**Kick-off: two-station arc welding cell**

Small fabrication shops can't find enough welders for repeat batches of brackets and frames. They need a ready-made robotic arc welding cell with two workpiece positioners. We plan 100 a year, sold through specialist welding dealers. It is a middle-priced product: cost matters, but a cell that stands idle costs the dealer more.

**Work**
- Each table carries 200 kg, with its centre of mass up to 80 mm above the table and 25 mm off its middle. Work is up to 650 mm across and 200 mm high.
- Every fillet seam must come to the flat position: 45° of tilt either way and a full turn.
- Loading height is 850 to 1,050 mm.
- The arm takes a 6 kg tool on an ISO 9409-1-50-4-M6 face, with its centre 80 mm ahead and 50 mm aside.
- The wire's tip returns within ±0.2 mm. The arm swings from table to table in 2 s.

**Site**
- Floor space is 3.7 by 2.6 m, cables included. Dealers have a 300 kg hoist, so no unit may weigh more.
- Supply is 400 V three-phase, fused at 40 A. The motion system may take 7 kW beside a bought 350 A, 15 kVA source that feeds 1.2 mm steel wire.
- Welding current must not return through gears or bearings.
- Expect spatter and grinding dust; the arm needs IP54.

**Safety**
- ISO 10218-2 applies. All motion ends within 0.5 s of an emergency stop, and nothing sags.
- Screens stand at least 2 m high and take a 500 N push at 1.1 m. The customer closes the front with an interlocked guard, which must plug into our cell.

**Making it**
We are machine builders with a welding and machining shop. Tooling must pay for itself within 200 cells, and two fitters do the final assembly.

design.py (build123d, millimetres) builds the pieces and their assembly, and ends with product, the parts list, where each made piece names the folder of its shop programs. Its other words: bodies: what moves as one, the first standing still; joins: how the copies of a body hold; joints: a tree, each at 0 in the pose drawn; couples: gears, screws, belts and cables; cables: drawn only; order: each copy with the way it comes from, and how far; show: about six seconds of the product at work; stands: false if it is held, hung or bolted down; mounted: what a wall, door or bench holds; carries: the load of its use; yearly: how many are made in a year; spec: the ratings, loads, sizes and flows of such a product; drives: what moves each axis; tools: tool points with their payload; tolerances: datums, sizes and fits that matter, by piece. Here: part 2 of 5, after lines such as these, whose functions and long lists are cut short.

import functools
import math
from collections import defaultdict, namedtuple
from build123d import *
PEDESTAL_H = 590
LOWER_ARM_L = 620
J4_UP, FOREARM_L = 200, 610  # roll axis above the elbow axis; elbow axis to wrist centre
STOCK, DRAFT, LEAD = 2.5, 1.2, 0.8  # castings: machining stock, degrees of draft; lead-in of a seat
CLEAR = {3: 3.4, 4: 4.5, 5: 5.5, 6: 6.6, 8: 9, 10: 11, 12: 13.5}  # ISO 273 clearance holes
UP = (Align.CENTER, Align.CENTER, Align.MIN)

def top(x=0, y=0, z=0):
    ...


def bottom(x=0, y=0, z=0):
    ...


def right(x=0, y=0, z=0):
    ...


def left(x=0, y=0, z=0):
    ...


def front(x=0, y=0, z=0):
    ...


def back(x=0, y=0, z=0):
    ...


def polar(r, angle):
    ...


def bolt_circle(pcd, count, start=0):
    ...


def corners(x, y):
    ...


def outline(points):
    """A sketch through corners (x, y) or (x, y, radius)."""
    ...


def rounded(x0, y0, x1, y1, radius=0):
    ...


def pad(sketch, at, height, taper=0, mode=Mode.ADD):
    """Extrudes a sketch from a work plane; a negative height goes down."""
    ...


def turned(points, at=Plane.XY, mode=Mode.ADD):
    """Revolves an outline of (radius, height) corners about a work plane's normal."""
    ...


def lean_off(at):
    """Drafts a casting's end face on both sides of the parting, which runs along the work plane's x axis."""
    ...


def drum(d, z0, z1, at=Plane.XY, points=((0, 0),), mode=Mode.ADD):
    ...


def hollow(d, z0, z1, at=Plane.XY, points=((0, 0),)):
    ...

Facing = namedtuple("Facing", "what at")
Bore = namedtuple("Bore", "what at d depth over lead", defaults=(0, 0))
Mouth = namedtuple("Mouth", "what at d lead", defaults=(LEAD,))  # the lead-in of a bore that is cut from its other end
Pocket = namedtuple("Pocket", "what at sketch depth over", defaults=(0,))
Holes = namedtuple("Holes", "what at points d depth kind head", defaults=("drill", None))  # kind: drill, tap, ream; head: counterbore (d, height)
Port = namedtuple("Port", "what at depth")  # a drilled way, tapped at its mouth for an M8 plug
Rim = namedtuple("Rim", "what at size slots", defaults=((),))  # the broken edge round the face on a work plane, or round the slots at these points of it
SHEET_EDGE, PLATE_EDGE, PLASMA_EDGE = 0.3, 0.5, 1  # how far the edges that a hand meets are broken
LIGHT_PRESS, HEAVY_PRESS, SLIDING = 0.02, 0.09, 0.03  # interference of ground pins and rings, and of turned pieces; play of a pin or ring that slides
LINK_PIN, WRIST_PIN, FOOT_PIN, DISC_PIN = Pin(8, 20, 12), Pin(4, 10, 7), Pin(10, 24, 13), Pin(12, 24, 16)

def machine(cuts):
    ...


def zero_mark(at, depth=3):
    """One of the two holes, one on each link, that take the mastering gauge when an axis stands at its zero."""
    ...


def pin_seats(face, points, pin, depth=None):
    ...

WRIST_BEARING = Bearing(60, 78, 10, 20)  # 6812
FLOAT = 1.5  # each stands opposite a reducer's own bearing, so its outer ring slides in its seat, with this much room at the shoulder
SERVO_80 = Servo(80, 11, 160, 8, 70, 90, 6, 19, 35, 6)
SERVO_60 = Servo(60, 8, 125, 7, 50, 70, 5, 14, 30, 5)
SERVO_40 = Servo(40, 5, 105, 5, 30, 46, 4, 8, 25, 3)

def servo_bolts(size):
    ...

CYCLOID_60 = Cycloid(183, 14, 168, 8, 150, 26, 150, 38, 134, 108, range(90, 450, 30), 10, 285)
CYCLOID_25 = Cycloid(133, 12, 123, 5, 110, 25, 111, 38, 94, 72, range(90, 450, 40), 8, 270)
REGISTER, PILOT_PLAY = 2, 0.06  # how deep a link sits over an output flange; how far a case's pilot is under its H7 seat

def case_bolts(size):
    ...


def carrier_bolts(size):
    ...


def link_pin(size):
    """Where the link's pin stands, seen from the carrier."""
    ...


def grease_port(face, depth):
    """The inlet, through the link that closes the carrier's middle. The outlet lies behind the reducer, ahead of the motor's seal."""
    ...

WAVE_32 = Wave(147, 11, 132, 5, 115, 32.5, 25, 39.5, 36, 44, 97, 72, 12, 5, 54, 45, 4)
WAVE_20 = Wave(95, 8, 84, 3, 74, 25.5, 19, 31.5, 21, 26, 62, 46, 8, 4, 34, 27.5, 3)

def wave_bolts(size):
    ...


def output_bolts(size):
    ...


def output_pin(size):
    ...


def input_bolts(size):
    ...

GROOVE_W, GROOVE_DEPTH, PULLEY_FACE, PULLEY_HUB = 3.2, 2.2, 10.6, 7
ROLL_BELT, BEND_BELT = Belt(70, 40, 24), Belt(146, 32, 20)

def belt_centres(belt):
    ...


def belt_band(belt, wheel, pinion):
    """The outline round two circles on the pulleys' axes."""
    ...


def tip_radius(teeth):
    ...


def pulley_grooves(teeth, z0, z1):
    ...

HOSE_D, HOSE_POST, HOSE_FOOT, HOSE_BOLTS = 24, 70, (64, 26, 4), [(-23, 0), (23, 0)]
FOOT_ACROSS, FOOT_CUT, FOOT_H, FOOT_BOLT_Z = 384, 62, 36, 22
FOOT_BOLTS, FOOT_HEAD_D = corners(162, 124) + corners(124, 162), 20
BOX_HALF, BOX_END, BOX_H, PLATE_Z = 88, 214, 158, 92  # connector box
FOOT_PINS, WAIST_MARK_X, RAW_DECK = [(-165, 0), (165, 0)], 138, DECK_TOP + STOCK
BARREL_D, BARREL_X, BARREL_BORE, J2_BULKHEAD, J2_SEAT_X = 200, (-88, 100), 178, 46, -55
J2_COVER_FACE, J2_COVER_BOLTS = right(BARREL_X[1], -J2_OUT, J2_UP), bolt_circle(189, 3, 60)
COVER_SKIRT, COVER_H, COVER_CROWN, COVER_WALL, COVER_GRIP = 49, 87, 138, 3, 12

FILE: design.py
def make_shoulder_cover():
    r, crown, wall = BARREL_D / 2, COVER_CROWN / 2, COVER_WALL
    outlet = [(0, -80), (0, -126, 2), (40, -126, 6), (70, -80)]
    with BuildPart() as cover:
        turned([(0, 0), (r, 0), (r - 1, COVER_SKIRT, 8), (crown, COVER_H, 8), (0, COVER_H)])
        pad(outline([(y, z, *radius) for z, y, *radius in outlet]), right(-28), 56)  # cable outlet, open towards the neck, so that the cover slips over the plugged lead
        turned([(0, 0), (r - wall, 0), (r - 1 - wall, COVER_SKIRT - 1, 6), (crown - 1.5, COVER_H - wall, 6), (0, COVER_H - wall)], mode=Mode.SUBTRACT)
        pad(outline([(-80, 0), (-123, 0), (-123, 38), (-80, 66)]), right(-25), 50, mode=Mode.SUBTRACT)
        with BuildPart(mode=Mode.ADD):  # walls round the screws' pockets
            with BuildSketch():
                with PolarLocations(r, 3, start_angle=60):
                    SlotOverall(28, 17)
            extrude(amount=COVER_H)
            turned([(0, 0), (r - 1, 0), (r - 2, COVER_SKIRT - 1), (crown - 1, COVER_H - 1), (0, COVER_H - 1)], mode=Mode.INTERSECT)
        with BuildSketch(Plane.XY.offset(COVER_GRIP)):
            with PolarLocations(r, 3, start_angle=60):
                SlotOverall(22, 11)
        extrude(amount=COVER_H, mode=Mode.SUBTRACT)
        hollow(CLEAR[5], 0, COVER_GRIP, points=J2_COVER_BOLTS)
    return cover.part


# ---------------------------------------------------------------- lower arm: origin on J2, z towards J3
J3_SEAT_X, ARM_WALL, ARM_WAIST, HUB_D = -76, 8, 114, 152
J2_FACE_X, J3_FACE_X = J2_SEAT_X - CYCLOID_60.face, J3_SEAT_X - CYCLOID_25.face  # the carriers' faces
J2_GRIP, J3_GRIP = 20, 16
ARM_BOW = [(-154, -112), (-229, 285), (-166, 708)]  # the outer face: x, z
ARM_HOLLOW = [(-128, 70, 60), (-156, 165, 110), (-174, 310, 420), (-150, 480, 120), (-130, 556, 40)]  # the inner face: x, z, radius
ARM_FACET = [(218, 0), (184, 300), (180, 690)]  # the long bevels, measured on the diagonal
LOW_WINDOW, HIGH_WINDOW = (-4, 118, 30, 178), (-178, 530, -152, 574)  # windows of the harness in the inner and the rear face, well clear of the corners
LOW_POCKET = outline([(85, -85, 85), (85, 34, 84), (0, 156, 34), (-85, 34, 84), (-85, -85, 85)])
HIGH_POCKET = outline([(60, LOWER_ARM_L + 60, 60), (-60, LOWER_ARM_L + 60, 60), (-60, LOWER_ARM_L - 14, 58), (0, 474, 24), (60, LOWER_ARM_L - 14, 58)])


def arm_side(inset):
    low, high, waist, length = BARREL_D / 2 - inset, HUB_D / 2 - inset, ARM_WAIST / 2 - inset, LOWER_ARM_L
    half = [(low, -low, low), (low, 16, 100), (waist + 3, 230, 600), (waist, 480, 500), (high, length - 8, 70), (high, length + high, high)]
    return outline(half + [(-y, z, r) for y, z, r in half[::-1]])


def arm_front(inner, inset):
    """The arm seen from the front: the given inner face, and the outer face moved in by inset."""
    bow = [(x + inset, z) for x, z in ARM_BOW]
    with BuildSketch() as sketch:
        add(outline([(inner[0][0], bow[0][1]), *inner, (inner[-1][0], bow[2][1]), (-300, bow[2][1]), (-300, bow[0][1])]))
        with BuildSketch(mode=Mode.INTERSECT):
            with BuildLine():
                ThreePointArc(*bow)
                Polyline(bow[2], (0, bow[2][1]), (0, bow[0][1]), bow[0])
            make_face()
    return sketch.sketch


def arm_bevels(inset):
    for side in (1, -1):
        with BuildSketch(Plane((0, 0, 0), (-1, side, 0), (side, 1, 0))) as bevel:
            with BuildLine():
                points = [(w - inset, side * z) for w, z in ARM_FACET]
                ThreePointArc(*points)
                Polyline(points[2], (300, points[2][1]), (300, points[0][1]), points[0])
            make_face()
        extrude(bevel.sketch, 300, both=True, mode=Mode.SUBTRACT)


@functools.cache
def lower_arm_outside():
    lean = 120 * math.tan(math.radians(DRAFT))
    with BuildPart() as arm:
        loft([front() * arm_front(ARM_HOLLOW, 0), front(y=-120) * arm_front([(x - lean, z, r) for x, z, r in ARM_HOLLOW], lean)], ruled=True)
        pad(arm_side(0), right(-260), 200, mode=Mode.INTERSECT)
        fillet(arm.faces().sort_by(Axis.X)[0].edges().filter_by(lambda edge: edge.center().Y < -1), 6)
        mirror(about=Plane.XZ)
        arm_bevels(0)
        for d, face, z in ((BARREL_D, J2_FACE_X, 0), (HUB_D, J3_FACE_X, LOWER_ARM_L)):  # hubs
            with BuildPart():
                drum(d, -140, face + 10, right(z=z))
                lean_off(Plane((face + REGISTER + STOCK + 2, 0, z), (0, 0, 1), (1, 0, 0)))
        turned([(0, 90), (11, 90), (9, 107, 2), (0, 107)], front(J2_FACE_X - 13))  # boss of the zero mark
    return arm.part


@functools.cache
def lower_arm_casting():
    floor = [(x - ARM_WALL, z, r) for x, z, r in ARM_HOLLOW]
    with BuildPart() as room:
        pad(arm_front(floor, ARM_WALL + 1.5), front(y=100), 200)
        pad(arm_side(ARM_WALL), right(-260), 200, mode=Mode.INTERSECT)
        pad(rounded(-100, 60, 100, 575), right(-260), 200, mode=Mode.INTERSECT)
        arm_bevels(ARM_WALL)
    with BuildPart() as pockets:
        pad(LOW_POCKET, right(-260), 200)
        pad(HIGH_POCKET, right(-260), 200)
        pad(arm_front(floor, -25), front(y=100), 200, mode=Mode.INTERSECT)
        turned([(0, -150), (83, -150), (83, J2_FACE_X - J2_GRIP - STOCK, 6), (0, J2_FACE_X - J2_GRIP - STOCK)], right())
        turned([(0, -150), (57, -150), (57, J3_FACE_X - J3_GRIP - STOCK, 4), (0, J3_FACE_X - J3_GRIP - STOCK)], right(z=LOWER_ARM_L))
        pad(rounded(*LOW_WINDOW, 14), right(-180), 60)
        pad(rounded(*HIGH_WINDOW, 12), front(y=90), 55)
    with BuildPart() as arm:
        add(lower_arm_outside())
        add([room.part, pockets.part], mode=Mode.SUBTRACT)
    return arm.part


SCREW_RING_T = 4.76  # steel rings spread the load of the screws' heads over the aluminium
ARM_PINS = [pin_seats(right(J2_FACE_X), link_pin(CYCLOID_60), LINK_PIN, J2_GRIP + STOCK), pin_seats(right(J3_FACE_X, 0, LOWER_ARM_L), link_pin(CYCLOID_25), LINK_PIN, J3_GRIP + STOCK)]
ARM_CUTS = [
    Bore("face of the shoulder hub", right(J2_FACE_X + REGISTER), BARREL_D + 24, 0, 8),
    Bore("register of the shoulder reducer", right(J2_FACE_X + REGISTER), CYCLOID_60.carrier, REGISTER, lead=0.5),
    Holes("shoulder screws", right(J2_FACE_X), carrier_bolts(CYCLOID_60), CLEAR[10], J2_GRIP + STOCK),
    grease_port(right(J2_FACE_X), J2_GRIP + STOCK),
    Bore("face of the elbow hub", right(J3_FACE_X + REGISTER, 0, LOWER_ARM_L), HUB_D + 20, 0, 8),
    Bore("register of the elbow reducer", right(J3_FACE_X + REGISTER, 0, LOWER_ARM_L), CYCLOID_25.carrier, REGISTER, lead=0.5),
    Holes("elbow screws", right(J3_FACE_X, 0, LOWER_ARM_L), carrier_bolts(CYCLOID_25), CLEAR[8], J3_GRIP + STOCK),
    grease_port(right(J3_FACE_X, 0, LOWER_ARM_L), J3_GRIP + STOCK),
    *ARM_PINS,
    Bore("face under the shoulder screws", left(J2_FACE_X - J2_GRIP), 138, 0, 5),
    Bore("face under the elbow screws", left(J3_FACE_X - J3_GRIP, 0, LOWER_ARM_L), 96, 0, 5),
]

TIE_HOLES = Holes("holes for cable ties", right(-132), [(-20, 122), (36, 104), (-18, 528), (18, 528)], CLEAR[6], 30)
ARM_MARKS = [zero_mark(front(J2_FACE_X - 13, -BARREL_D / 2 - 7)), zero_mark(back(J3_FACE_X - 6, HUB_D / 2, LOWER_ARM_L))]


def inner_face(y, z):
    """A work plane on the straight, drafted part of the arm's inner face, behind the parting."""
    (x0, z0, _), (x1, z1, _) = ARM_HOLLOW[2:4]
    slope, lean = (x1 - x0) / (z1 - z0), math.tan(math.radians(DRAFT))
    return Plane((x0 + slope * (z - z0) - lean * y, y, z), (slope, 0, 1), (1, lean, -slope))


HOSE_GUIDE_TAPS = Holes("screws of the hose guide", inner_face(28, 405), HOSE_BOLTS, 6, ARM_WALL + 1, "tap")


def make_lower_arm():
    with BuildPart() as arm:
        add(lower_arm_casting())
        machine([TIE_HOLES, *ARM_CUTS, HOSE_GUIDE_TAPS, *ARM_MARKS])
    return arm.part


def screw_ring(size, bolts, width, thickness=SCREW_RING_T):
    with BuildPart() as plate:
        drum(size.out_pcd + width, 0, thickness)
        hollow(size.out_pcd - width, 0, thickness)
        hollow(CLEAR[size.out_bolt], 0, thickness, points=bolts)
    return plate.part


def make_shoulder_ring():
    return screw_ring(CYCLOID_60, carrier_bolts(CYCLOID_60), 26)


def make_elbow_ring():
    return screw_ring(CYCLOID_25, carrier_bolts(CYCLOID_25), 21)


# ---------------------------------------------------------------- elbow: origin on J3, -y along the forearm
ELBOW_PARTING, ELBOW_LEFT, ELBOW_RIGHT, ELBOW_HUB_X, J3_MOTOR_X = -78, -133, 76, -109, -3
J4_SEAT_Y, ELBOW_REAR_Y, ELBOW_WALL, SLIDE_T = -146, -66, 9, 6.35
J4_MOTOR_Z = J4_UP - belt_centres(ROLL_BELT)
J3_SEAT, J4_SEAT, ELBOW_REAR = left(J3_SEAT_X), front(0, J4_SEAT_Y, J4_UP), back(y=ELBOW_REAR_Y)
WING = [(-151, 256, 4), (-151, 74, 6), (-101, 70, 6), (-41, 256, 4)]  # the belt room's mouth: y, z
WING_BOLTS = [(-142, 247), (-142, 83), (-107, 80), (-53, 247)]
ROLL_SLIDE_BOLTS, FEEDER_BOLTS = corners(41, 20), [(62, 152), (62, 258)]
ROLL_TUBE_D, ROLL_TUBE_BORE, ROLL_TUBE_FLANGE, ROLL_TUBE_BOLTS, COLLAR_T = 33, 29, 52, bolt_circle(43, 2, 90), 3
JUNCTION, JUNCTION_AT, JUNCTION_BOLTS = (30, 60, 40), (-42, 200), [(42, 162), (42, 238)]


@functools.cache
def elbow_outside():
    parting, reach = right(ELBOW_PARTING), J3_MOTOR_X + STOCK - ELBOW_PARTING
    web = outline([(-150, 93), (-104, 45), (-50, -46), (20, 0), (-50, 75, 15), (-62, 100), (-62, 130)])
    with BuildPart() as elbow:
        pad(outline([(-151, 290, 14), (-151, 94, 8), (-105, 44, 8), (-61, 44, 4), (-61, 290, 14)]), parting, ELBOW_RIGHT - ELBOW_PARTING, DRAFT)
        fillet(elbow.faces().sort_by(Axis.X)[-1].edges(), 0.7)
        pad(outline(WING), parting, ELBOW_LEFT - STOCK - ELBOW_PARTING, DRAFT)
        pad(web, parting, reach, DRAFT)
        pad(web, parting, -10, DRAFT)
        turned([(0, ELBOW_HUB_X - STOCK - ELBOW_PARTING), (HUB_D / 2 - 1, ELBOW_HUB_X - STOCK - ELBOW_PARTING), (HUB_D / 2, 0), (HUB_D / 2 - 0.4, 12, 4), (69, 18, 4), (67.5, reach), (0, reach)], parting)
    return elbow.part


@functools.cache
def elbow_casting():
    inner, seat = ELBOW_REAR_Y - ELBOW_WALL, J3_SEAT_X - STOCK
    with BuildPart() as rib_gap:
        pad(rounded(-125, -60, -30, 36, 6), right(ELBOW_PARTING), 64)
        turned([(0, -1), (HUB_D / 2 + 0.5, -1), (HUB_D / 2 + 0.5, 12), (70, 19), (69, 70), (0, 70)], right(ELBOW_PARTING), Mode.SUBTRACT)
    with BuildPart() as elbow:
        add(elbow_outside())
        add(rib_gap.part, mode=Mode.SUBTRACT)
        pad(outline([(-134, 278, 6), (-134, 96, 6), (-100, 57, 6), (inner, 57, 6), (inner, 278, 6)]), right(-69), 137, mode=Mode.SUBTRACT)  # belt room
        pad(outline([(-134, 239, 6), (-134, 96, 6), (-112, 90, 6), (inner, 200, 6), (inner, 239, 6)]), right(ELBOW_LEFT - 5), 75, mode=Mode.SUBTRACT)
        hollow(WAVE_32.body - 2 * STOCK, -14, 8, J4_SEAT)
        turned([(0, ELBOW_HUB_X - 5), (66, ELBOW_HUB_X - 5), (66, seat), (CYCLOID_25.pilot / 2 - STOCK, seat), (CYCLOID_25.pilot / 2 - STOCK, J3_MOTOR_X - 20, 6), (SERVO_80.pilot / 2 - STOCK, J3_MOTOR_X - 16),
                (SERVO_80.pilot / 2 - STOCK, J3_MOTOR_X + 5), (0, J3_MOTOR_X + 5)], right(), Mode.SUBTRACT)
    return elbow.part


ELBOW_CUTS = [
    Facing("face of the side cover", left(ELBOW_LEFT)),
    Holes("cover screws", left(ELBOW_LEFT), [(-y, z) for y, z in WING_BOLTS], 4, 9, "tap"),
    Bore("end of the hub", left(ELBOW_HUB_X), HUB_D + 20, 0, 5),
    Bore("face of the elbow reducer", J3_SEAT, 138, 0, 36),
    Bore("pilot of the elbow reducer", J3_SEAT, CYCLOID_25.pilot, CYCLOID_25.depth, lead=LEAD),
    Bore("pilot of the elbow motor", left(J3_MOTOR_X - 21), SERVO_80.pilot, 22),
    Holes("reducer screws", J3_SEAT, case_bolts(CYCLOID_25), 5, 10, "tap"),
    Bore("face of the elbow motor", right(J3_MOTOR_X), 116, 0, 5),
    Mouth("pilot of the elbow motor", right(J3_MOTOR_X), SERVO_80.pilot),
    Holes("motor screws", right(J3_MOTOR_X), servo_bolts(SERVO_80), 6, 14, "tap"),
    Bore("face of the roll unit", J4_SEAT, 162, 0, 8),
    Bore("pilot of the roll unit", J4_SEAT, WAVE_32.body, 14, lead=LEAD),
    Holes("roll unit screws", J4_SEAT, wave_bolts(WAVE_32), 5, 12, "tap"),
    Pocket("face of the slide", ELBOW_REAR, rounded(-62, 70, 62, 146, 10), 0, 24),
    Pocket("face of the feeder", ELBOW_REAR, rounded(-90, 134, -44, 274, 10), 0, 6),
    Pocket("face of the junction box", ELBOW_REAR, rounded(22, 134, 62, 252, 10), 0, 6),
    Bore("face of the cable tube", back(0, ELBOW_REAR_Y, J4_UP), ROLL_TUBE_FLANGE + 4, 0, 6),
    Bore("seat of the cable tube", back(0, ELBOW_REAR_Y, J4_UP), ROLL_TUBE_D, ELBOW_WALL + 1, lead=LEAD),
    Holes("tube screws", back(0, ELBOW_REAR_Y, J4_UP), ROLL_TUBE_BOLTS, 4, ELBOW_WALL, "tap"),
    Bore("window of the motor pulley", back(0, ELBOW_REAR_Y, J4_MOTOR_Z), 54, ELBOW_WALL + 1),
    Holes("slide screws", back(0, ELBOW_REAR_Y, J4_MOTOR_Z), ROLL_SLIDE_BOLTS, 5, ELBOW_WALL, "tap"),
    Holes("feeder screws", ELBOW_REAR, [(-x, z) for x, z in FEEDER_BOLTS], 6, ELBOW_WALL, "tap"),
    Holes("junction screws", ELBOW_REAR, JUNCTION_BOLTS, 4, ELBOW_WALL, "tap"),
]

ELBOW_SIDE_CLAMPS = Holes("clamping holes", right(ELBOW_RIGHT), [(-120, 112), (-104, 222)], 8, 9, "tap")  # plugged afterwards
ELBOW_REAR_CLAMPS = Holes("clamping holes", back(0, -61, J4_UP), [(-28, 32), (-28, -32), (6, 42), (6, -42)], 8, 14, "tap")  # likewise
ELBOW_OUTLET, ELBOW_MARK = Port("grease outlet", back(-38, 68.6), 18), zero_mark(back(ELBOW_HUB_X + 7, HUB_D / 2 - 0.6))


def make_elbow():
    with BuildPart() as elbow:
        add(elbow_casting())
        machine([ELBOW_SIDE_CLAMPS, ELBOW_REAR_CLAMPS, *ELBOW_CUTS, ELBOW_OUTLET, ELBOW_MARK])
    return elbow.part


WING_COVER_T, WING_HOLE = 4.76, (-106, 156, 34)


def make_elbow_cover():
    with BuildPart() as cover:
        with BuildSketch():
            add(outline(WING))
            offset(amount=-1.5)
        extrude(amount=WING_COVER_T)
        hollow(CLEAR[4], 0, WING_COVER_T, points=WING_BOLTS)
        hollow(WING_HOLE[2], 0, WING_COVER_T, points=[WING_HOLE[:2]])
    return cover.part


def slide_cuts(motor):
    return [Bore("pilot of the motor", top(z=SLIDE_T), motor.pilot, SLIDE_T + 0.5, lead=0.5), Holes("motor screws", top(z=SLIDE_T), servo_bolts(motor), motor.bolt, SLIDE_T, "tap")]


ROLL_SLIDE, BEND_SLIDE, BEND_SLIDE_BOLTS, SLIDE_TRAVEL = (102, 68), (88, 43), corners(33, 11), 4


def slide_blank(size, bolts, screw, along):
    with BuildSketch() as blank:
        RectangleRounded(*size, 4)
        with Locations(*bolts):
            SlotCenterToCenter(SLIDE_TRAVEL, CLEAR[screw], rotation=along, mode=Mode.SUBTRACT)
    return blank.sketch


def make_roll_slide():
    with BuildPart() as slide:
        extrude(slide_blank(ROLL_SLIDE, ROLL_SLIDE_BOLTS, 5, 90), SLIDE_T)
        machine(slide_cuts(SERVO_60))
    return slide.part


def make_bend_slide():
    with BuildPart() as slide:
        extrude(slide_blank(BEND_SLIDE, BEND_SLIDE_BOLTS, 4, 0), SLIDE_T)
        machine(slide_cuts(SERVO_40))
    return slide.part


# A driven pulley sits over a unit's input end: z = 0 is that end, and the roll pulley's teeth lie further out.
BELT_GAP = 6  # between the roll pulley and the rear wall: with the tube drawn, the belt comes out here and through the side cover
ROLL_BELT_Y = ELBOW_REAR_Y - ELBOW_WALL - BELT_GAP - PULLEY_FACE / 2
ROLL_TEETH_Z = ROLL_BELT_Y - J4_SEAT_Y - WAVE_32.end
ROLL_PULLEY_TOP, ROLL_PULLEY_GRIP, BEND_PULLEY_Z, BEND_PULLEY_GRIP = ROLL_TEETH_Z + PULLEY_FACE / 2, 19, (-4.5, 6.5), 3
ROLL_PULLEY = [(17.5, 0), (WAVE_32.input / 2, 0), (WAVE_32.input / 2, -2.5), (WAVE_32.input / 2 + 0.5, -3), (28.7, -3), (28.7, ROLL_PULLEY_TOP - PULLEY_FACE), (tip_radius(ROLL_BELT.wheel), ROLL_PULLEY_TOP - PULLEY_FACE),
               (tip_radius(ROLL_BELT.wheel), ROLL_PULLEY_TOP), (17.5, ROLL_PULLEY_TOP)]
BEND_PULLEY = [(9, 0), (WAVE_20.input / 2, 0), (WAVE_20.input / 2, BEND_PULLEY_Z[0] + 0.5), (WAVE_20.input / 2 + 0.5, BEND_PULLEY_Z[0]), (tip_radius(BEND_BELT.wheel), BEND_PULLEY_Z[0]),
               (tip_radius(BEND_BELT.wheel), BEND_PULLEY_Z[1]), (9, BEND_PULLEY_Z[1])]
ROLL_PULLEY_CUTS = [Holes("screws", top(z=ROLL_PULLEY_GRIP), input_bolts(WAVE_32), CLEAR[4], ROLL_PULLEY_GRIP, head=(7.5, 12))]
BEND_PULLEY_CUTS = [Holes("screws", top(z=BEND_PULLEY_GRIP), input_bolts(WAVE_20), CLEAR[3], BEND_PULLEY_GRIP, head=(6, 5))]


def make_roll_pulley():
    with BuildPart() as pulley:
        turned(ROLL_PULLEY)
        pulley_grooves(ROLL_BELT.wheel, ROLL_PULLEY_TOP - PULLEY_FACE, ROLL_PULLEY_TOP)
        machine(ROLL_PULLEY_CUTS)
    return pulley.part


def make_bend_pulley():
    with BuildPart() as pulley:
        turned(BEND_PULLEY)
        pulley_grooves(BEND_BELT.wheel, *BEND_PULLEY_Z)
        machine(BEND_PULLEY_CUTS)
    return pulley.part


def liner(outer, bore, collar, seat, length, mouth=((1, COLLAR_T), (0, COLLAR_T - 1))):
    """A cable tube with a collar on z = 0, which slides into a wall as thick as seat."""
    r, close = outer / 2, (outer - PILOT_PLAY) / 2
    return [(bore / 2, -length), (r - 0.6, -length), (r - 0.2, 1 - length), (r - 0.2, -seat - 1), (close, -seat), (close, 0), (collar / 2, 0), (collar / 2, mouth[0][1]),
            *[(bore / 2 + flare, z) for flare, z in mouth]]


ROLL_TUBE = liner(ROLL_TUBE_D, ROLL_TUBE_BORE, ROLL_TUBE_FLANGE, ELBOW_WALL, ELBOW_REAR_Y - J4_SEAT_Y + WAVE_32.face)
ROLL_TUBE_CUTS = [Holes("screws", top(z=COLLAR_T), ROLL_TUBE_BOLTS, CLEAR[4], COLLAR_T)]


def make_roll_tube():
    with BuildPart() as tube:
        turned(ROLL_TUBE)
        machine(ROLL_TUBE_CUTS)
    return tube.part


def cap_section(size, outer, height, collar=None):
    """A ring that covers a strain wave unit's flange; z = 0 is the unit's seat. collar: the radii and the height of a rim round the tool flange."""
    r, bore, skirt = outer / 2, size.body / 2 + 0.3, size.outer / 2 + 0.3
    mouth = [(bore + 0.5, height), (bore, height - 0.5)]
    if collar:
        inner, rim, crown = collar
        mouth = [(rim, height), (rim, crown - 1), (rim - 1, crown), (inner, crown), (inner, size.face - 2.5), (bore, size.face - 2.5)]
    return [(skirt, 0.5), (r, 0.5), (r, height - 2), (r - 2, height), *mouth, (bore, size.flange), (skirt, size.flange)]


ROLL_CAP_GRIP, WRIST_CAP_GRIP, ROLL_RING_D, WRIST_RING_D = 14, 13.5, 158, 107
ROLL_CAP, WRIST_CAP = cap_section(WAVE_32, ROLL_RING_D, 20), cap_section(WAVE_20, WRIST_RING_D, 18, (34, 38.5, 23))
ROLL_CAP_MARK, WRIST_CAP_MARK = zero_mark(front(0, -ROLL_RING_D / 2, 14.5)), zero_mark(front(0, -WRIST_RING_D / 2, 12))
ROLL_CAP_CUTS = [Holes("screws", top(z=ROLL_CAP_GRIP), wave_bolts(WAVE_32), CLEAR[5], ROLL_CAP_GRIP - WAVE_32.flange, head=(9.5, 7))]
WRIST_CAP_CUTS = [Holes("screws", top(z=WRIST_CAP_GRIP), wave_bolts(WAVE_20), CLEAR[3], WRIST_CAP_GRIP - WAVE_20.flange, head=(6.2, 5))]


def make_roll_cap():
    with BuildPart() as cap:
        turned(ROLL_CAP)
        machine([*ROLL_CAP_CUTS, ROLL_CAP_MARK])
    return cap.part


# The wire runs straight from the feeder's inlet through its rolls and the roll tube, which the torch cable shares with the two wrist leads.
WIRE_X, FEEDER_Y, FEEDER = 5.5, -18, (88, 136, 82)
FEEDER_OUTLET, FEEDER_INLET, FEEDER_LEFT = (WIRE_X, FEEDER_Y - 10, J4_UP), (WIRE_X, FEEDER_Y + FEEDER[1] + 10, J4_UP), WIRE_X - 18


def make_wire_feeder():  # in the elbow's coordinates
    width, length, height = FEEDER
    with BuildPart() as feeder:
        pad(rounded(-74, 143, -50, 267, 5), ELBOW_REAR, 6)
        hollow(CLEAR[6], 0, 6, ELBOW_REAR, [(-x, z) for x, z in FEEDER_BOLTS])
        pad(rounded(-68, 170, -58, 240), ELBOW_REAR, FEEDER_Y - ELBOW_REAR_Y + 4)
        pad(rounded(-FEEDER_LEFT - width, J4_UP - 36, -FEEDER_LEFT, J4_UP - 36 + height, 8), back(y=FEEDER_Y), length)
        drum(26, -10, 0, front(*FEEDER_OUTLET))
        drum(30, -10, 0, back(*FEEDER_INLET))
        drum(42, width, width + 8, right(FEEDER_LEFT, FEEDER_Y + 60, J4_UP + 5))  # knob of the pressure roll
    return feeder.part


# ---------------------------------------------------------------- forearm: origin at the wrist centre, +y towards the elbow
FOREARM_FACE = FOREARM_L + J4_SEAT_Y - WAVE_32.face  # the roll unit's output
FOREARM_FLANGE, FLANGE_WALL, CHEEK_X, RECESS_X, BOSS_R, TUNNEL_R = 124, 14, 85, 66.5, 57.5, 43
FOREARM_BORE, FOREARM_GRIP, ROLL_SCREW_SEAT, FOREARM_RING_T, ROOF_ROUND = 52, 12, 85, 3.04, 12  # the flange is faced from behind, through its bore, for a steel ring under the screws
FORK_Y, FORK_HALF, FORK_WIDE, BOSS_X = 165, 45, 57, (-39, 50)
J5_FACE_X = -35  # the bend unit's output
J5_SEAT_X, J5_MOTOR_Z = J5_FACE_X - WAVE_20.face, 72
J5_MOTOR_Y = math.sqrt(belt_centres(BEND_BELT) ** 2 - J5_MOTOR_Z ** 2)
BEND_BELT_ANGLE = math.degrees(math.atan2(J5_MOTOR_Z, J5_MOTOR_Y))
J5_BEARING_X, FLOOR_X = 56, 66  # FLOOR_X: machined floors in the cheeks
SIDE_BOLTS = [(380, 30), (380, 74), (235, 24), (150, 73), (78, -19)]
BLOCK_Y, BLOCK_BOLTS = J5_MOTOR_Y - BEND_SLIDE[0] / 2 - 14, [(0, -10), (0, 10)]
BLOCK_Z, FOREARM_PORT_Y, TUNNEL_WALL = J5_MOTOR_Z - 6, 385, 7
WRIST_LEADS, LEAD_BUSH_WALL = {5: 5.5, 8: -3}, 9  # the leads of the bend and the twist motor: diameter, and place along the forearm in their bush
CHEEK_PLUG, CHEEK_PLUG_AT, COIL_ROOM = (16, 40, 16), (128, 30), 96  # in the right cheek: the twist lead's plug, and the room of its coil
CHEEK_PLUG_SEAT = Plane((FLOOR_X, *CHEEK_PLUG_AT), (0, 0, -1), (1, 0, 0))


def unit_bolts(size):
    return [(0, size[1] / 2 + 8), (0, -size[1] / 2 - 8)]


@functools.cache
def forearm_side(inset=0, end=None):
    rear = FOREARM_FACE - FLANGE_WALL + 4
    with BuildSketch() as side:
        add(outline([(0, -46), (232, 7, 300), (rear, 12, 8), (rear, 80, 24), (370, 102, 90), (226, 107, 330), (0, 40)]))
        Circle(BOSS_R)
        fillet(side.vertices().filter_by(lambda v: abs(math.hypot(v.X, v.Y) - BOSS_R) < 0.01 and v.Y * v.Y > 1), 30)
        if inset:
            offset(amount=-inset)
        if end:
            add(rounded(-100, -100, end, 200), mode=Mode.INTERSECT)
            fillet(side.vertices().group_by(Axis.X)[-1], 8)
    return side.sketch


@functools.cache
def forearm_outside(reach=CHEEK_X + STOCK):
    r, face = FOREARM_FLANGE / 2, FOREARM_FACE + REGISTER
    with BuildPart() as forearm:
        pad(forearm_side(), right(), reach, DRAFT)
        mirror(about=Plane.YZ)
        turned([(0, FOREARM_FACE - FLANGE_WALL - 1), (TUNNEL_R, FOREARM_FACE - FLANGE_WALL - 1), (r, FOREARM_FACE - FLANGE_WALL + 2, 2), (r, face + STOCK), (0, face + STOCK)], back())
    return forearm.part


@functools.cache
def forearm_casting():
    plan = [(FORK_WIDE, -70), (FORK_WIDE, 70, 20), (FORK_HALF, 112, 20), (FORK_HALF, FORK_Y, 8)]
    with BuildPart() as fork:
        pad(outline(plan + [(-x, *rest) for x, *rest in plan[::-1]]), top(z=-80), 220)
        hollow(2 * BOSS_R - 7, -FORK_WIDE - 1, BOSS_X[0], right())
        hollow(2 * BOSS_R - 7, BOSS_X[1], FORK_WIDE + 1, right())
        pad(outline([(TUNNEL_R, -70), (TUNNEL_R, TUNNEL_R, TUNNEL_R), (-TUNNEL_R, TUNNEL_R, TUNNEL_R), (-TUNNEL_R, -70)]), back(y=FORK_Y - 10), FOREARM_FACE - FLANGE_WALL - FORK_Y + 10)  # way of the torch cable
        drum(FOREARM_BORE, FOREARM_FACE - FLANGE_WALL - 1, FOREARM_FACE + 8, back())
    with BuildPart() as lip:  # the roof's edge is round where the cable slides on it
        r, y = TUNNEL_R + ROOF_ROUND + 1, FORK_Y + ROOF_ROUND + 1
        turned([(0, FORK_Y - 1), (r, FORK_Y - 1), (r, FORK_Y), (TUNNEL_R, FORK_Y, ROOF_ROUND), (TUNNEL_R, y), (0, y)], back())
        pad(rounded(-28, 0, 28, y + 1), top(), r + 1, mode=Mode.INTERSECT)
    with BuildPart() as room:  # of the bend motor
        pad(forearm_side(8), right(8 - RECESS_X), 2 * RECESS_X - 16)
        pad(rounded(FORK_Y + 8, 26, 412, 120), right(-RECESS_X), 2 * RECESS_X, mode=Mode.INTERSECT)
        hollow(2 * (TUNNEL_R + TUNNEL_WALL), FORK_Y, FOREARM_FACE, back())
        pad(rounded(J5_MOTOR_Y - 25, J5_MOTOR_Z - 21.5, J5_MOTOR_Y + 25, J5_MOTOR_Z + 21.5, 3), right(-RECESS_X - 1), 12)
        pad(rounded(225, 54, 360, 90, 12), right(RECESS_X + 1), -12)
    with BuildSketch() as recess:
        add(forearm_side(9, 392))
        with Locations(*SIDE_BOLTS):
            Circle(8, mode=Mode.SUBTRACT)
    with BuildPart() as forearm:
        add(forearm_outside())
        add([fork.part, room.part], mode=Mode.SUBTRACT)
        add(lip.part, mode=Mode.SUBTRACT)
        pad(recess.sketch, right(RECESS_X + 1.5), 30, mode=Mode.SUBTRACT)
        pad(recess.sketch, right(-RECESS_X - 1.5), -30, mode=Mode.SUBTRACT)
        pad(rounded(J5_MOTOR_Y - 25, J5_MOTOR_Z - 21.5, J5_MOTOR_Y + 25, J5_MOTOR_Z + 21.5, 3), right(-RECESS_X - 3), 6, mode=Mode.SUBTRACT)
        pad(rounded(225, 54, 360, 90, 12), right(RECESS_X + 3), -6, mode=Mode.SUBTRACT)
        hollow(WAVE_20.outer - 4, -CHEEK_X, J5_SEAT_X + WAVE_20.flange - STOCK, right())
        hollow(WAVE_20.body - 2 * STOCK, -CHEEK_X, CHEEK_X, right())
    return forearm.part


J5_FLANGE_FACE, BEND_FLOOR = left(J5_SEAT_X + WAVE_20.flange), left(-FLOOR_X, J5_MOTOR_Y, J5_MOTOR_Z)
FOREARM_PIN = pin_seats(back(y=FOREARM_FACE), [output_pin(WAVE_32)], WRIST_PIN)
FOREARM_CUTS = [
    Facing("left cheek", left(-CHEEK_X)),
    Rim("edge of the left cheek", left(-CHEEK_X), PLATE_EDGE),
    Holes("cover screws", left(-CHEEK_X), [(-y, z) for y, z in SIDE_BOLTS], 4, 9, "tap"),
    Bore("face of the bend unit", J5_FLANGE_FACE, WAVE_20.outer + 3, 0, 45),
    Bore("pilot of the bend unit", J5_FLANGE_FACE, WAVE_20.body, 8, lead=0.5),
    Pocket("floor of the slide", BEND_FLOOR, rounded(-50, -25, 70, 23, 5), 0, 22),
    Holes("slide screws", BEND_FLOOR, BEND_SLIDE_BOLTS, 4, 8, "tap"),
    Holes("block screws", left(-FLOOR_X, BLOCK_Y, BLOCK_Z), BLOCK_BOLTS, 4, 9, "tap"),
    Holes("tooling holes", left(-RECESS_X - 1.5), [(-120, 25), (-330, 27)], 6, 7, "ream"),  # the fixture's two pins bring the bearing's seat in line with the pilot
    Facing("right cheek", right(CHEEK_X)),
    Rim("edge of the right cheek", right(CHEEK_X), PLATE_EDGE),
    Holes("cover screws", right(CHEEK_X), SIDE_BOLTS, 4, 9, "tap"),
    Bore("face round the bearing", right(FLOOR_X), 90, 0, 5),
    Bore("seat of the bearing", right(FLOOR_X), WRIST_BEARING.outer + SLIDING, WRIST_BEARING.width + FLOAT, lead=LEAD),
    Bore("shoulder of the bearing", right(J5_BEARING_X - FLOAT), 73, J5_BEARING_X - BOSS_X[1]),
    Pocket("floor of the plug", CHEEK_PLUG_SEAT, rounded(-12, -39, 12, 39, 6), 0, 4),
    Holes("plug screws", CHEEK_PLUG_SEAT, unit_bolts(CHEEK_PLUG), 4, 9, "tap"),
    Facing("flange", back(y=FOREARM_FACE + REGISTER)),
    Rim("edge of the flange", back(y=FOREARM_FACE + REGISTER), PLATE_EDGE),
    Bore("register of the roll unit", back(y=FOREARM_FACE + REGISTER), WAVE_32.output, REGISTER, lead=0.5),
    Holes("roll screws", back(y=FOREARM_FACE), output_bolts(WAVE_32), CLEAR[5], FLANGE_WALL + 1),
    FOREARM_PIN,
]
ROLL_SCREW_FACE = Bore("face under the roll screws", front(y=FOREARM_FACE - FOREARM_GRIP), ROLL_SCREW_SEAT, 0, 5)
BEND_UNIT_TAPS = Holes("bend unit screws", J5_FLANGE_FACE, wave_bolts(WAVE_20), 3, 9, "tap")
FOREARM_PORT = Holes("cable hole", bottom(0, FOREARM_PORT_Y, TUNNEL_R - 3), [(0, 0)], 22, 12)
FOREARM_CLAMPS = Holes("clamping holes", right(RECESS_X + 1.5), [(182, 60), (204, 76), (370, 58)], CLEAR[6], 2 * RECESS_X + 3)  # through both walls of the motor's room
FOREARM_MARKS = [zero_mark(bottom(0, FOREARM_FACE - 5, -FOREARM_FLANGE / 2)), zero_mark(bottom(62, 0, 1.2 - BOSS_R))]

def make_forearm():
    with BuildPart() as forearm:
        add(forearm_casting())
        machine([FOREARM_CLAMPS, *FOREARM_CUTS, ROLL_SCREW_FACE, BEND_UNIT_TAPS, FOREARM_PORT, *FOREARM_MARKS])
    return forearm.part


def make_forearm_ring():
    return screw_ring(WAVE_32, output_bolts(WAVE_32), 12, FOREARM_RING_T)


def make_lead_bush():  # split; it grips the two wrist leads; z = 0 is under the tunnel's roof
    r, wall = FOREARM_PORT.d / 2, LEAD_BUSH_WALL
    with BuildPart() as bush:
        turned([(0, 2), (r + 2, 2, 1), (r + 2, 0), (r, 0), (r, -wall), (r + 0.6, -wall), (r - 1, -wall - 3), (0, -wall - 3)])
        for d, y in WRIST_LEADS.items():
            hollow(d, -wall - 3, 2, points=[(0, -y)])
    return bush.part


def make_cheek_plug():
    with BuildPart() as plug:
        eared_case(CHEEK_PLUG, 3)
    return plug.part


SIDE_COVER_T, SIDE_COVER_BEVEL, SIDE_COVER_GRIP, SIDE_COVER_POCKET = 12, 4, 5, 9.5


def side_cover_outline():
    return forearm_side(3, 398)


def side_cover_faces(hand):
    """Seen from the right; the cover stands on z = 0 and rises towards hand, +1 or -1."""
    return (bottom(), top(z=SIDE_COVER_T)) if hand > 0 else (top(), bottom(z=-SIDE_COVER_T))


def side_cover_cuts(hand):
    inside, outside = side_cover_faces(hand)
    return [Pocket("room of the belt or cable", inside, Rot(0, 0, -hand * BEND_BELT_ANGLE) * belt_band(BEND_BELT, 36, 21), SIDE_COVER_POCKET),
            *[Bore("room of the coil", inside, COIL_ROOM, SIDE_COVER_POCKET)] * (hand > 0),
            Holes("screws", inside, [(y, -hand * z) for y, z in SIDE_BOLTS], CLEAR[4], SIDE_COVER_GRIP + 1),
            Holes("heads of the screws", outside, [(y, hand * z) for y, z in SIDE_BOLTS], 8, SIDE_COVER_T - SIDE_COVER_GRIP, "flat")]


def side_cover(hand):
    with BuildPart() as cover:
        pad(side_cover_outline(), top(), hand * SIDE_COVER_T)
        chamfer(cover.faces().sort_by(Axis.Z)[-1 if hand > 0 else 0].edges(), SIDE_COVER_BEVEL)
        machine(side_cover_cuts(hand))
    return cover.part


def make_belt_cover():
    return side_cover(-1)


def make_cable_cover():
    return side_cover(1)


BLOCK, JACK_Z = (12, 30, 9), 3.5
BLOCK_CUTS = [Holes("screws", top(z=BLOCK[2]), BLOCK_BOLTS, CLEAR[4], BLOCK[2]), Holes("tension screw", right(BLOCK[0] / 2, 0, JACK_Z), [(0, 0)], 4, BLOCK[0], "tap")]


def make_tension_block():
    with BuildPart() as block:
        Box(*BLOCK, align=UP)
        machine(BLOCK_CUTS)
    return block.part


# ---------------------------------------------------------------- wrist: origin at the wrist centre; stations are measured forward, along -y
# The brake sits on a plate that closes the wrist from behind, and comes out with it; motor and encoder stay where they are.
J6_SEAT_S, STATOR_S, ENCODER_S, BRAKE_S = 103, 56, 46, 33
BRAKE_PLATE, BRAKE_PLATE_T, BRAKE_PLATE_BOLTS = (53, 59), 6.35, corners(20, 25)
WRIST_FLOOR_S, WRIST_WALL_S = BRAKE_S - REGISTER, BRAKE_S - BRAKE_PLATE_T  # the plate's seat and its outer face
STATOR_D, STACK_L, AIR_GAP_D, ROTOR_BORE, WINDING_L = 60, 10, 43, 33, 4.5  # frameless motor 60 x 10
ENCODER_D, BRAKE_D, BRAKE_L, BRAKE_BOLTS, LEAD_WAY = 56, 52, 12, [polar(22.5, a) for a in (60, 120, 240, 300)], polar(22.5, 20)
WRIST_HUB_D, WRIST_HUB_X, WRIST_SLOT, RING_SEAT_D, RING_SEAT_X, WRIST_TUBE_D, WRIST_TUBE_BORE = 74, 47, 27, 56, 33, 20.5, 18.5
J6_SEAT, WRIST_FLOOR, WRIST_WALL = front(y=-J6_SEAT_S), back(y=-WRIST_FLOOR_S), back(y=-WRIST_WALL_S)


@functools.cache
def wrist_outside():
    r, x0, x1 = WRIST_RING_D / 2, J5_FACE_X - REGISTER - STOCK, WRIST_HUB_X + STOCK
    with BuildPart() as wrist:
        turned([(0, 0), (34.5, 0), (34.5, 60, 4), (r, 68, 4), (r, J6_SEAT_S + 8), (0, J6_SEAT_S + 8)], front())
        lean_off(J6_SEAT.offset(STOCK + 1))
        with BuildPart():
            drum(WRIST_HUB_D, x0 - 1, x1 + 1, right())
            lean_off(left(x0 - 0.5))
            lean_off(right(x1 + 0.5))
        pad(rounded(-35, -52, 35, 0, 6), top(), 30, 2)
        pad(rounded(-35, -52, 35, 0, 6), top(), -30, 2)
    return wrist.part


@functools.cache
def wrist_casting():
    with BuildPart() as wrist:
        add(wrist_outside())
        pad(rounded(-WRIST_SLOT + STOCK, -WRIST_FLOOR_S + STOCK, WRIST_SLOT - STOCK, 50, 2), top(z=-50), 100, mode=Mode.SUBTRACT)
        turned([(0, BRAKE_S + STOCK), (BRAKE_D / 2 - STOCK, BRAKE_S + STOCK), (BRAKE_D / 2 - STOCK, 60), (WAVE_20.body / 2 - STOCK, 82), (WAVE_20.body / 2 - STOCK, 120), (0, 120)], front(), Mode.SUBTRACT)
        hollow(48, 0, WRIST_HUB_X + 8, right())
    return wrist.part


BEND_PIN, WRIST_MARK = pin_seats(left(J5_FACE_X), [output_pin(WAVE_20)], WRIST_PIN), zero_mark(bottom(WRIST_HUB_X - 6, 0, -WRIST_HUB_D / 2))
WRIST_CUTS = [
    Facing("face of the twist unit", J6_SEAT),
    Bore("pilot of the twist unit", J6_SEAT, WAVE_20.body, WAVE_20.depth + 1.5, lead=LEAD),
    Bore("seat of the stator", J6_SEAT.offset(-WAVE_20.depth - 1.5), STATOR_D, J6_SEAT_S - WAVE_20.depth - 1.5 - STATOR_S, lead=LEAD),
    Bore("room of the windings", front(y=-STATOR_S), STATOR_D - 2.6, WINDING_L + 1),
    Bore("seat of the encoder", front(y=-STATOR_S), ENCODER_D, STATOR_S - ENCODER_S),
    Bore("seat of the brake", front(y=-ENCODER_S), BRAKE_D, ENCODER_S - WRIST_FLOOR_S + 0.5),
    Holes("twist unit screws", J6_SEAT, wave_bolts(WAVE_20), 3, 8, "tap"),
    Pocket("slot of the torch cable", WRIST_FLOOR, rounded(-WRIST_SLOT, -50, WRIST_SLOT, 50, 10), 0, 75),
    Bore("face of the bend unit", left(J5_FACE_X - REGISTER), WRIST_HUB_D + 20, 0, 6),
    Bore("register of the bend unit", left(J5_FACE_X - REGISTER), WAVE_20.output, REGISTER, lead=0.5),
    Holes("bend screws", left(J5_FACE_X), output_bolts(WAVE_20), CLEAR[4], -J5_FACE_X - WRIST_SLOT),
    BEND_PIN,
    Bore("end of the hub", right(WRIST_HUB_X), WRIST_HUB_D + 20, 0, 6),
    Bore("seat of the connecting ring", right(WRIST_HUB_X), RING_SEAT_D, WRIST_HUB_X - RING_SEAT_X + 1, lead=0.5),
    Bore("way of the key", right(RING_SEAT_X - 1), 54, RING_SEAT_X - WRIST_SLOT),
]
BRAKE_PLATE_TAPS = Holes("plate screws", WRIST_FLOOR, BRAKE_PLATE_BOLTS, 3, 9, "tap")


def make_wrist():
    with BuildPart() as wrist:
        add(wrist_casting())
        machine([*WRIST_CUTS, BRAKE_PLATE_TAPS, WRIST_MARK])
    return wrist.part


BRAKE_SPIGOT_D, LEAD_NOTCH = BRAKE_D - PILOT_PLAY, 7
BRAKE_PLATE_CUTS = [Bore("seat of the cable tube", top(z=BRAKE_PLATE_T), WRIST_TUBE_D, BRAKE_PLATE_T + 0.5), Holes("brake screws", top(z=BRAKE_PLATE_T), BRAKE_BOLTS, CLEAR[3], BRAKE_PLATE_T),
                    Holes("plate screws", top(z=BRAKE_PLATE_T), BRAKE_PLATE_BOLTS, CLEAR[3], BRAKE_PLATE_T)]


def brake_plate_blank():
    """The notch is open at the edge, so that the plate comes off the motor's leads."""
    (x, y), (u, v), half = (size / 2 for size in BRAKE_PLATE), LEAD_WAY, LEAD_NOTCH / 2
    return outline([(x, -y, 3), (x, v - half, 1), (u - half, v - half, half), (u - half, v + half, half), (x, v + half, 1), (x, y, 3), (-x, y, 3), (-x, -y, 3)])


def make_brake_plate():  # z = 0 is its outer face
    r, seat = BRAKE_SPIGOT_D / 2, BRAKE_PLATE_T - REGISTER
    with BuildPart() as plate:
        extrude(brake_plate_blank(), BRAKE_PLATE_T)
        turned([(r, seat), (2 * r, seat), (2 * r, BRAKE_PLATE_T), (r - 0.5, BRAKE_PLATE_T), (r, BRAKE_PLATE_T - 0.5)], mode=Mode.SUBTRACT)  # round the spigot
        machine(BRAKE_PLATE_CUTS)
    return plate.part


RING_R, RING_BORE, RING_END_X = WRIST_BEARING.bore / 2, 46, FLOOR_X + 3
CONNECTING_RING = [(RING_BORE / 2, RING_SEAT_X), (RING_SEAT_D / 2 - 0.5, RING_SEAT_X), ((RING_SEAT_D + HEAVY_PRESS) / 2, RING_SEAT_X + 1), ((RING_SEAT_D + HEAVY_PRESS) / 2, WRIST_HUB_X),
                   (RING_R - 0.5, WRIST_HUB_X), (RING_R + LIGHT_PRESS / 2, WRIST_HUB_X + 1), (RING_R + LIGHT_PRESS / 2, FLOOR_X), (RING_R + 2.5, FLOOR_X),
                   (RING_R + 2.5, RING_END_X), (RING_BORE / 2 + 1, RING_END_X), (RING_BORE / 2, RING_END_X - 1)]
TUBE_END_GAP = 2  # between the wrist's cable tube and the turning tool flange
BELL_MOUTH = [(3.5, 6), (1.6, 4.7), (0.5, 2.7), (0, 0)]  # the torch cable bends over it: flare, height
WRIST_TUBE = liner(WRIST_TUBE_D, WRIST_TUBE_BORE, WRIST_TUBE_D + 8, BRAKE_PLATE_T, J6_SEAT_S + WAVE_20.face - WRIST_WALL_S - TUBE_END_GAP, BELL_MOUTH)
HUB_END_S, INPUT_S = 36.5, J6_SEAT_S - WAVE_20.end
ROTOR_HUB = [(WAVE_20.bore / 2, HUB_END_S), (ROTOR_BORE / 2 - 0.5, HUB_END_S), (ROTOR_BORE / 2 - 0.015, HUB_END_S + 0.5), (ROTOR_BORE / 2 - 0.015, STATOR_S + STACK_L + 2), (19.5, STATOR_S + STACK_L + 2), (19.5, INPUT_S + 3),
             (WAVE_20.input / 2 + 0.4, INPUT_S + 3), (WAVE_20.input / 2, INPUT_S + 2.6), (WAVE_20.input / 2, INPUT_S), (WAVE_20.bore / 2, INPUT_S)]
HUB_FLAT, HUB_FLAT_L = 15, 8  # two flats drive the brake's disc and let it float
ROTOR_HUB_CUTS = [Holes("screws", bottom(z=HUB_END_S), input_bolts(WAVE_20), CLEAR[3], INPUT_S - HUB_END_S),
                  *[Pocket("flat", bottom(z=HUB_END_S), Rot(0, 0, turn) * rounded(-16, HUB_FLAT, 16, HUB_FLAT + 12, 5), HUB_FLAT_L) for turn in (0, 180)]]


def make_wrist_cap():
    with BuildPart() as cap:
        turned(WRIST_CAP)
        machine([*WRIST_CAP_CUTS, WRIST_CAP_MARK])
    return cap.part


def make_connecting_ring():
    with BuildPart() as ring:
        turned(CONNECTING_RING)
    return ring.part


def make_wrist_tube():
    with BuildPart() as tube:
        turned(WRIST_TUBE)
    return tube.part


SOCKET_DEPTH, COIL_START = 12, (0, -20, 4.5)  # the coil leaves the angled plug here


def make_wrist_socket():  # z = 0 is the end of the connecting ring, whose bore it closes
    r = (RING_BORE + HEAVY_PRESS) / 2
    with BuildPart() as socket:
        turned([(0, -SOCKET_DEPTH), (r - 1, -SOCKET_DEPTH), (r, 1 - SOCKET_DEPTH), (r, 0), (r + 3, 0), (r + 3, 1), (0, 1)])
        drum(20, 1, 14)
        pad(rounded(COIL_START[0], COIL_START[1] - 5, 10, 0, 2), top(z=1), 9)
    return socket.part


def make_rotor_hub():
    with BuildPart() as hub:
        turned(ROTOR_HUB)
        machine(ROTOR_HUB_CUTS)
    return hub.part


def make_twist_stator():
    with BuildPart() as stator:
        drum(STATOR_D - 0.05, 0, STACK_L)
        turned([(AIR_GAP_D / 2 + 1.3, -WINDING_L, 1.2), (STATOR_D / 2 - 2.3, -WINDING_L, 1.2), (STATOR_D / 2 - 2.3, STACK_L + WINDING_L, 1.2), (AIR_GAP_D / 2 + 1.3, STACK_L + WINDING_L, 1.2)])
        hollow(AIR_GAP_D, 0, STACK_L)
        with Locations((0, 0, STACK_L / 2)):
            with PolarLocations(AIR_GAP_D / 2, 18):
                Box(2.4, 1.2, STACK_L, mode=Mode.SUBTRACT)  # mouths of the slots
    return stator.part


def make_twist_rotor():
    with BuildPart() as rotor:
        drum(AIR_GAP_D - 1.2, -2, STACK_L + 2)
        hollow(ROTOR_BORE, -2, STACK_L + 2)
        with Locations((0, 0, STACK_L / 2)):
            with PolarLocations(AIR_GAP_D / 2 - 0.6, 20):
                Box(4, 0.5, STACK_L + 4, mode=Mode.SUBTRACT)  # between the magnets
    return rotor.part


def make_twist_brake():
    with BuildPart() as brake:
        turned([(17.5, 0), (BRAKE_D / 2 - 0.02, 0), (BRAKE_D / 2 - 0.02, BRAKE_L - 0.5), (BRAKE_D / 2 - 0.5, BRAKE_L), (17.5, BRAKE_L), (17.5, 9.6), (19.2, 9.6), (19.2, 6.4), (17.5, 6.4)])
        hollow(3, 0, 8, points=BRAKE_BOLTS)
        hollow(6.5, 0, BRAKE_L, points=[(LEAD_WAY[0] * 1.05, LEAD_WAY[1] * 1.05)])
    return brake.part


def make_twist_brake_disc():
    with BuildPart() as disc:
        drum(38, 6.5, 9.5)
        with BuildSketch():
            Circle(ROTOR_BORE / 2 + 0.03)
            Rectangle(40, 2 * HUB_FLAT + 0.1, mode=Mode.INTERSECT)
        extrude(amount=BRAKE_L, mode=Mode.SUBTRACT)
    return disc.part


def make_twist_encoder():
    with BuildPart() as head:
        drum(ENCODER_D - 0.05, 0, 4)
        hollow(41, 0, 4)
        hollow(6, 0, 4, points=[(LEAD_WAY[0] * 1.02, LEAD_WAY[1] * 1.02)])
    return head.part


def make_twist_encoder_ring():
    with BuildPart() as ring:
        drum(39.5, 0, 4)
        hollow(ROTOR_BORE, 0, 4)
    return ring.part


# Tool flange to ISO 9409-1-50-4-M6; z = 0 is the twist unit's output.
FLANGE_D, FLANGE_SPIGOT, FLANGE_T, FLANGE_GRIP, FLANGE_RECESS = 66, (63, 6), 10, 5.5, (31.5, 6)
TOOL_BOLTS, TOOL_PIN, FLANGE_BORE = bolt_circle(50, 4, 45), (0, 25), 22
TOOL_FLANGE = [(FLANGE_BORE / 2, 0), (WAVE_20.output / 2, 0), (WAVE_20.output / 2, 0.4 - REGISTER), (WAVE_20.output / 2 + 0.4, -REGISTER), (FLANGE_D / 2, -REGISTER), (FLANGE_D / 2, FLANGE_T - FLANGE_SPIGOT[1]),
               (FLANGE_SPIGOT[0] / 2, FLANGE_T - FLANGE_SPIGOT[1]), (FLANGE_SPIGOT[0] / 2, FLANGE_T - 0.5), (FLANGE_SPIGOT[0] / 2 - 0.5, FLANGE_T),
               (FLANGE_RECESS[0] / 2 + 0.5, FLANGE_T), (FLANGE_RECESS[0] / 2, FLANGE_T - 0.5), (FLANGE_RECESS[0] / 2, FLANGE_T - FLANGE_RECESS[1]), (FLANGE_BORE / 2, FLANGE_T - FLANGE_RECESS[1])]
FLANGE_CUTS = [Holes("screws", top(z=FLANGE_GRIP), output_bolts(WAVE_20), CLEAR[4], FLANGE_GRIP, head=(7.5, FLANGE_T)), Holes("tool screws", top(z=FLANGE_T), TOOL_BOLTS, 6, FLANGE_T, "tap"),
               Holes("tool pin", top(z=FLANGE_T), [TOOL_PIN], 6 - LIGHT_PRESS, FLANGE_T, "ream"), pin_seats(top(z=FLANGE_T), [output_pin(WAVE_20)], WRIST_PIN, FLANGE_T)]
FLANGE_MARK = zero_mark(front(0, -FLANGE_SPIGOT[0] / 2, 6.7))


def make_tool_flange():
    with BuildPart() as flange:
        turned(TOOL_FLANGE)
        machine([*FLANGE_CUTS, FLANGE_MARK])
    return flange.part


TORCH_D, TORCH_PLATE, TORCH_GRIP, TORCH_STRAIGHT, TORCH_NECK, TORCH_BEND = 20, 9, 2.5, 200, 255, 29
TORCH_TIP = (0, -polar(TORCH_NECK, TORCH_BEND)[1], TORCH_STRAIGHT + polar(TORCH_NECK, TORCH_BEND)[0])


def make_torch():
    knee, way = Vector(0, 0, TORCH_STRAIGHT), (Vector(TORCH_TIP) - Vector(0, 0, TORCH_STRAIGHT)).normalized()
    with BuildPart() as torch:
        with BuildLine() as neck:
            FilletPolyline((0, 0, 0), knee, knee + way * (TORCH_NECK - 60), radius=25)
        with BuildSketch():
            Circle(TORCH_D / 2 - 1)
        sweep(path=neck.line)
        turned([(0, -3), (FLANGE_RECESS[0] / 2 - 0.5, -3), (FLANGE_RECESS[0] / 2 - 0.02, -2.5), (FLANGE_RECESS[0] / 2 - 0.02, 0), (FLANGE_SPIGOT[0] / 2, 0), (FLANGE_SPIGOT[0] / 2, TORCH_PLATE - 1), (FLANGE_SPIGOT[0] / 2 - 1, TORCH_PLATE), (0, TORCH_PLATE)])
        r = TORCH_D / 2  # gas nozzle and contact tip
        turned([(0, -62), (r, -62), (r, -2), (r - 1.5, 0), (r - 3, 0), (r - 3, -30), (3, -30), (3, -4), (0.6, -1), (0, -1)], Plane(TORCH_TIP, (1, 0, 0), way))
        machine([Holes("screws", top(z=TORCH_GRIP), TOOL_BOLTS, CLEAR[6], TORCH_GRIP, head=(11, TORCH_PLATE))])
        with BuildSketch():  # slot for the flange's pin
            with Locations(TOOL_PIN):
                SlotOverall(7, 6.02, rotation=90)
        extrude(amount=6, mode=Mode.SUBTRACT)
    return torch.part


# ---------------------------------------------------------------- pedestal
PED_FOOT, PED_FOOT_T, PED_FOOT_BOLTS = 480, 12.7, corners(214, 218) + corners(140, 100)
PED_TOP, PED_TOP_T, PED_TOP_HOLES, PED_PORT = 570, 25.4, corners(262, 262) + corners(228, 262), 80
PED_SEAT_T = 24  # the seat under the arm's foot is milled after welding
COLUMN, COLUMN_WALL, COLUMN_R, COLUMN_PORT = (220, 140), 8, 12, (170, 100)
COLUMN_L = PEDESTAL_H - PED_SEAT_T - PED_FOOT_T
PED_CORNER_HOLES, PED_SEAT = Holes("corner holes", top(z=PED_TOP_T), PED_TOP_HOLES, 8.5, PED_TOP_T), top(z=PED_SEAT_T)
PED_PINS, PED_TAPS = pin_seats(PED_SEAT, FOOT_PINS, FOOT_PIN), Holes("foot screws", PED_SEAT, FOOT_BOLTS, 12, PED_SEAT_T, "tap")


def footprint():
    """The arm's foot with its connector box, and 2 of room all round."""
    a, rear = FOOT_ACROSS / 2 + 2, BOX_END + 2
    half = [(a - FOOT_CUT, -a), (a, FOOT_CUT - a), (a, a - FOOT_CUT), (2 * a - FOOT_CUT - rear, rear)]
    return outline([(x, y, 10) for x, y in half] + [(-x, y, 10) for x, y in half[::-1]])


PED_TOP_CUTS = [Pocket("seat of the arm", PED_SEAT, footprint(), 0, PED_TOP_T - PED_SEAT_T), PED_PINS]
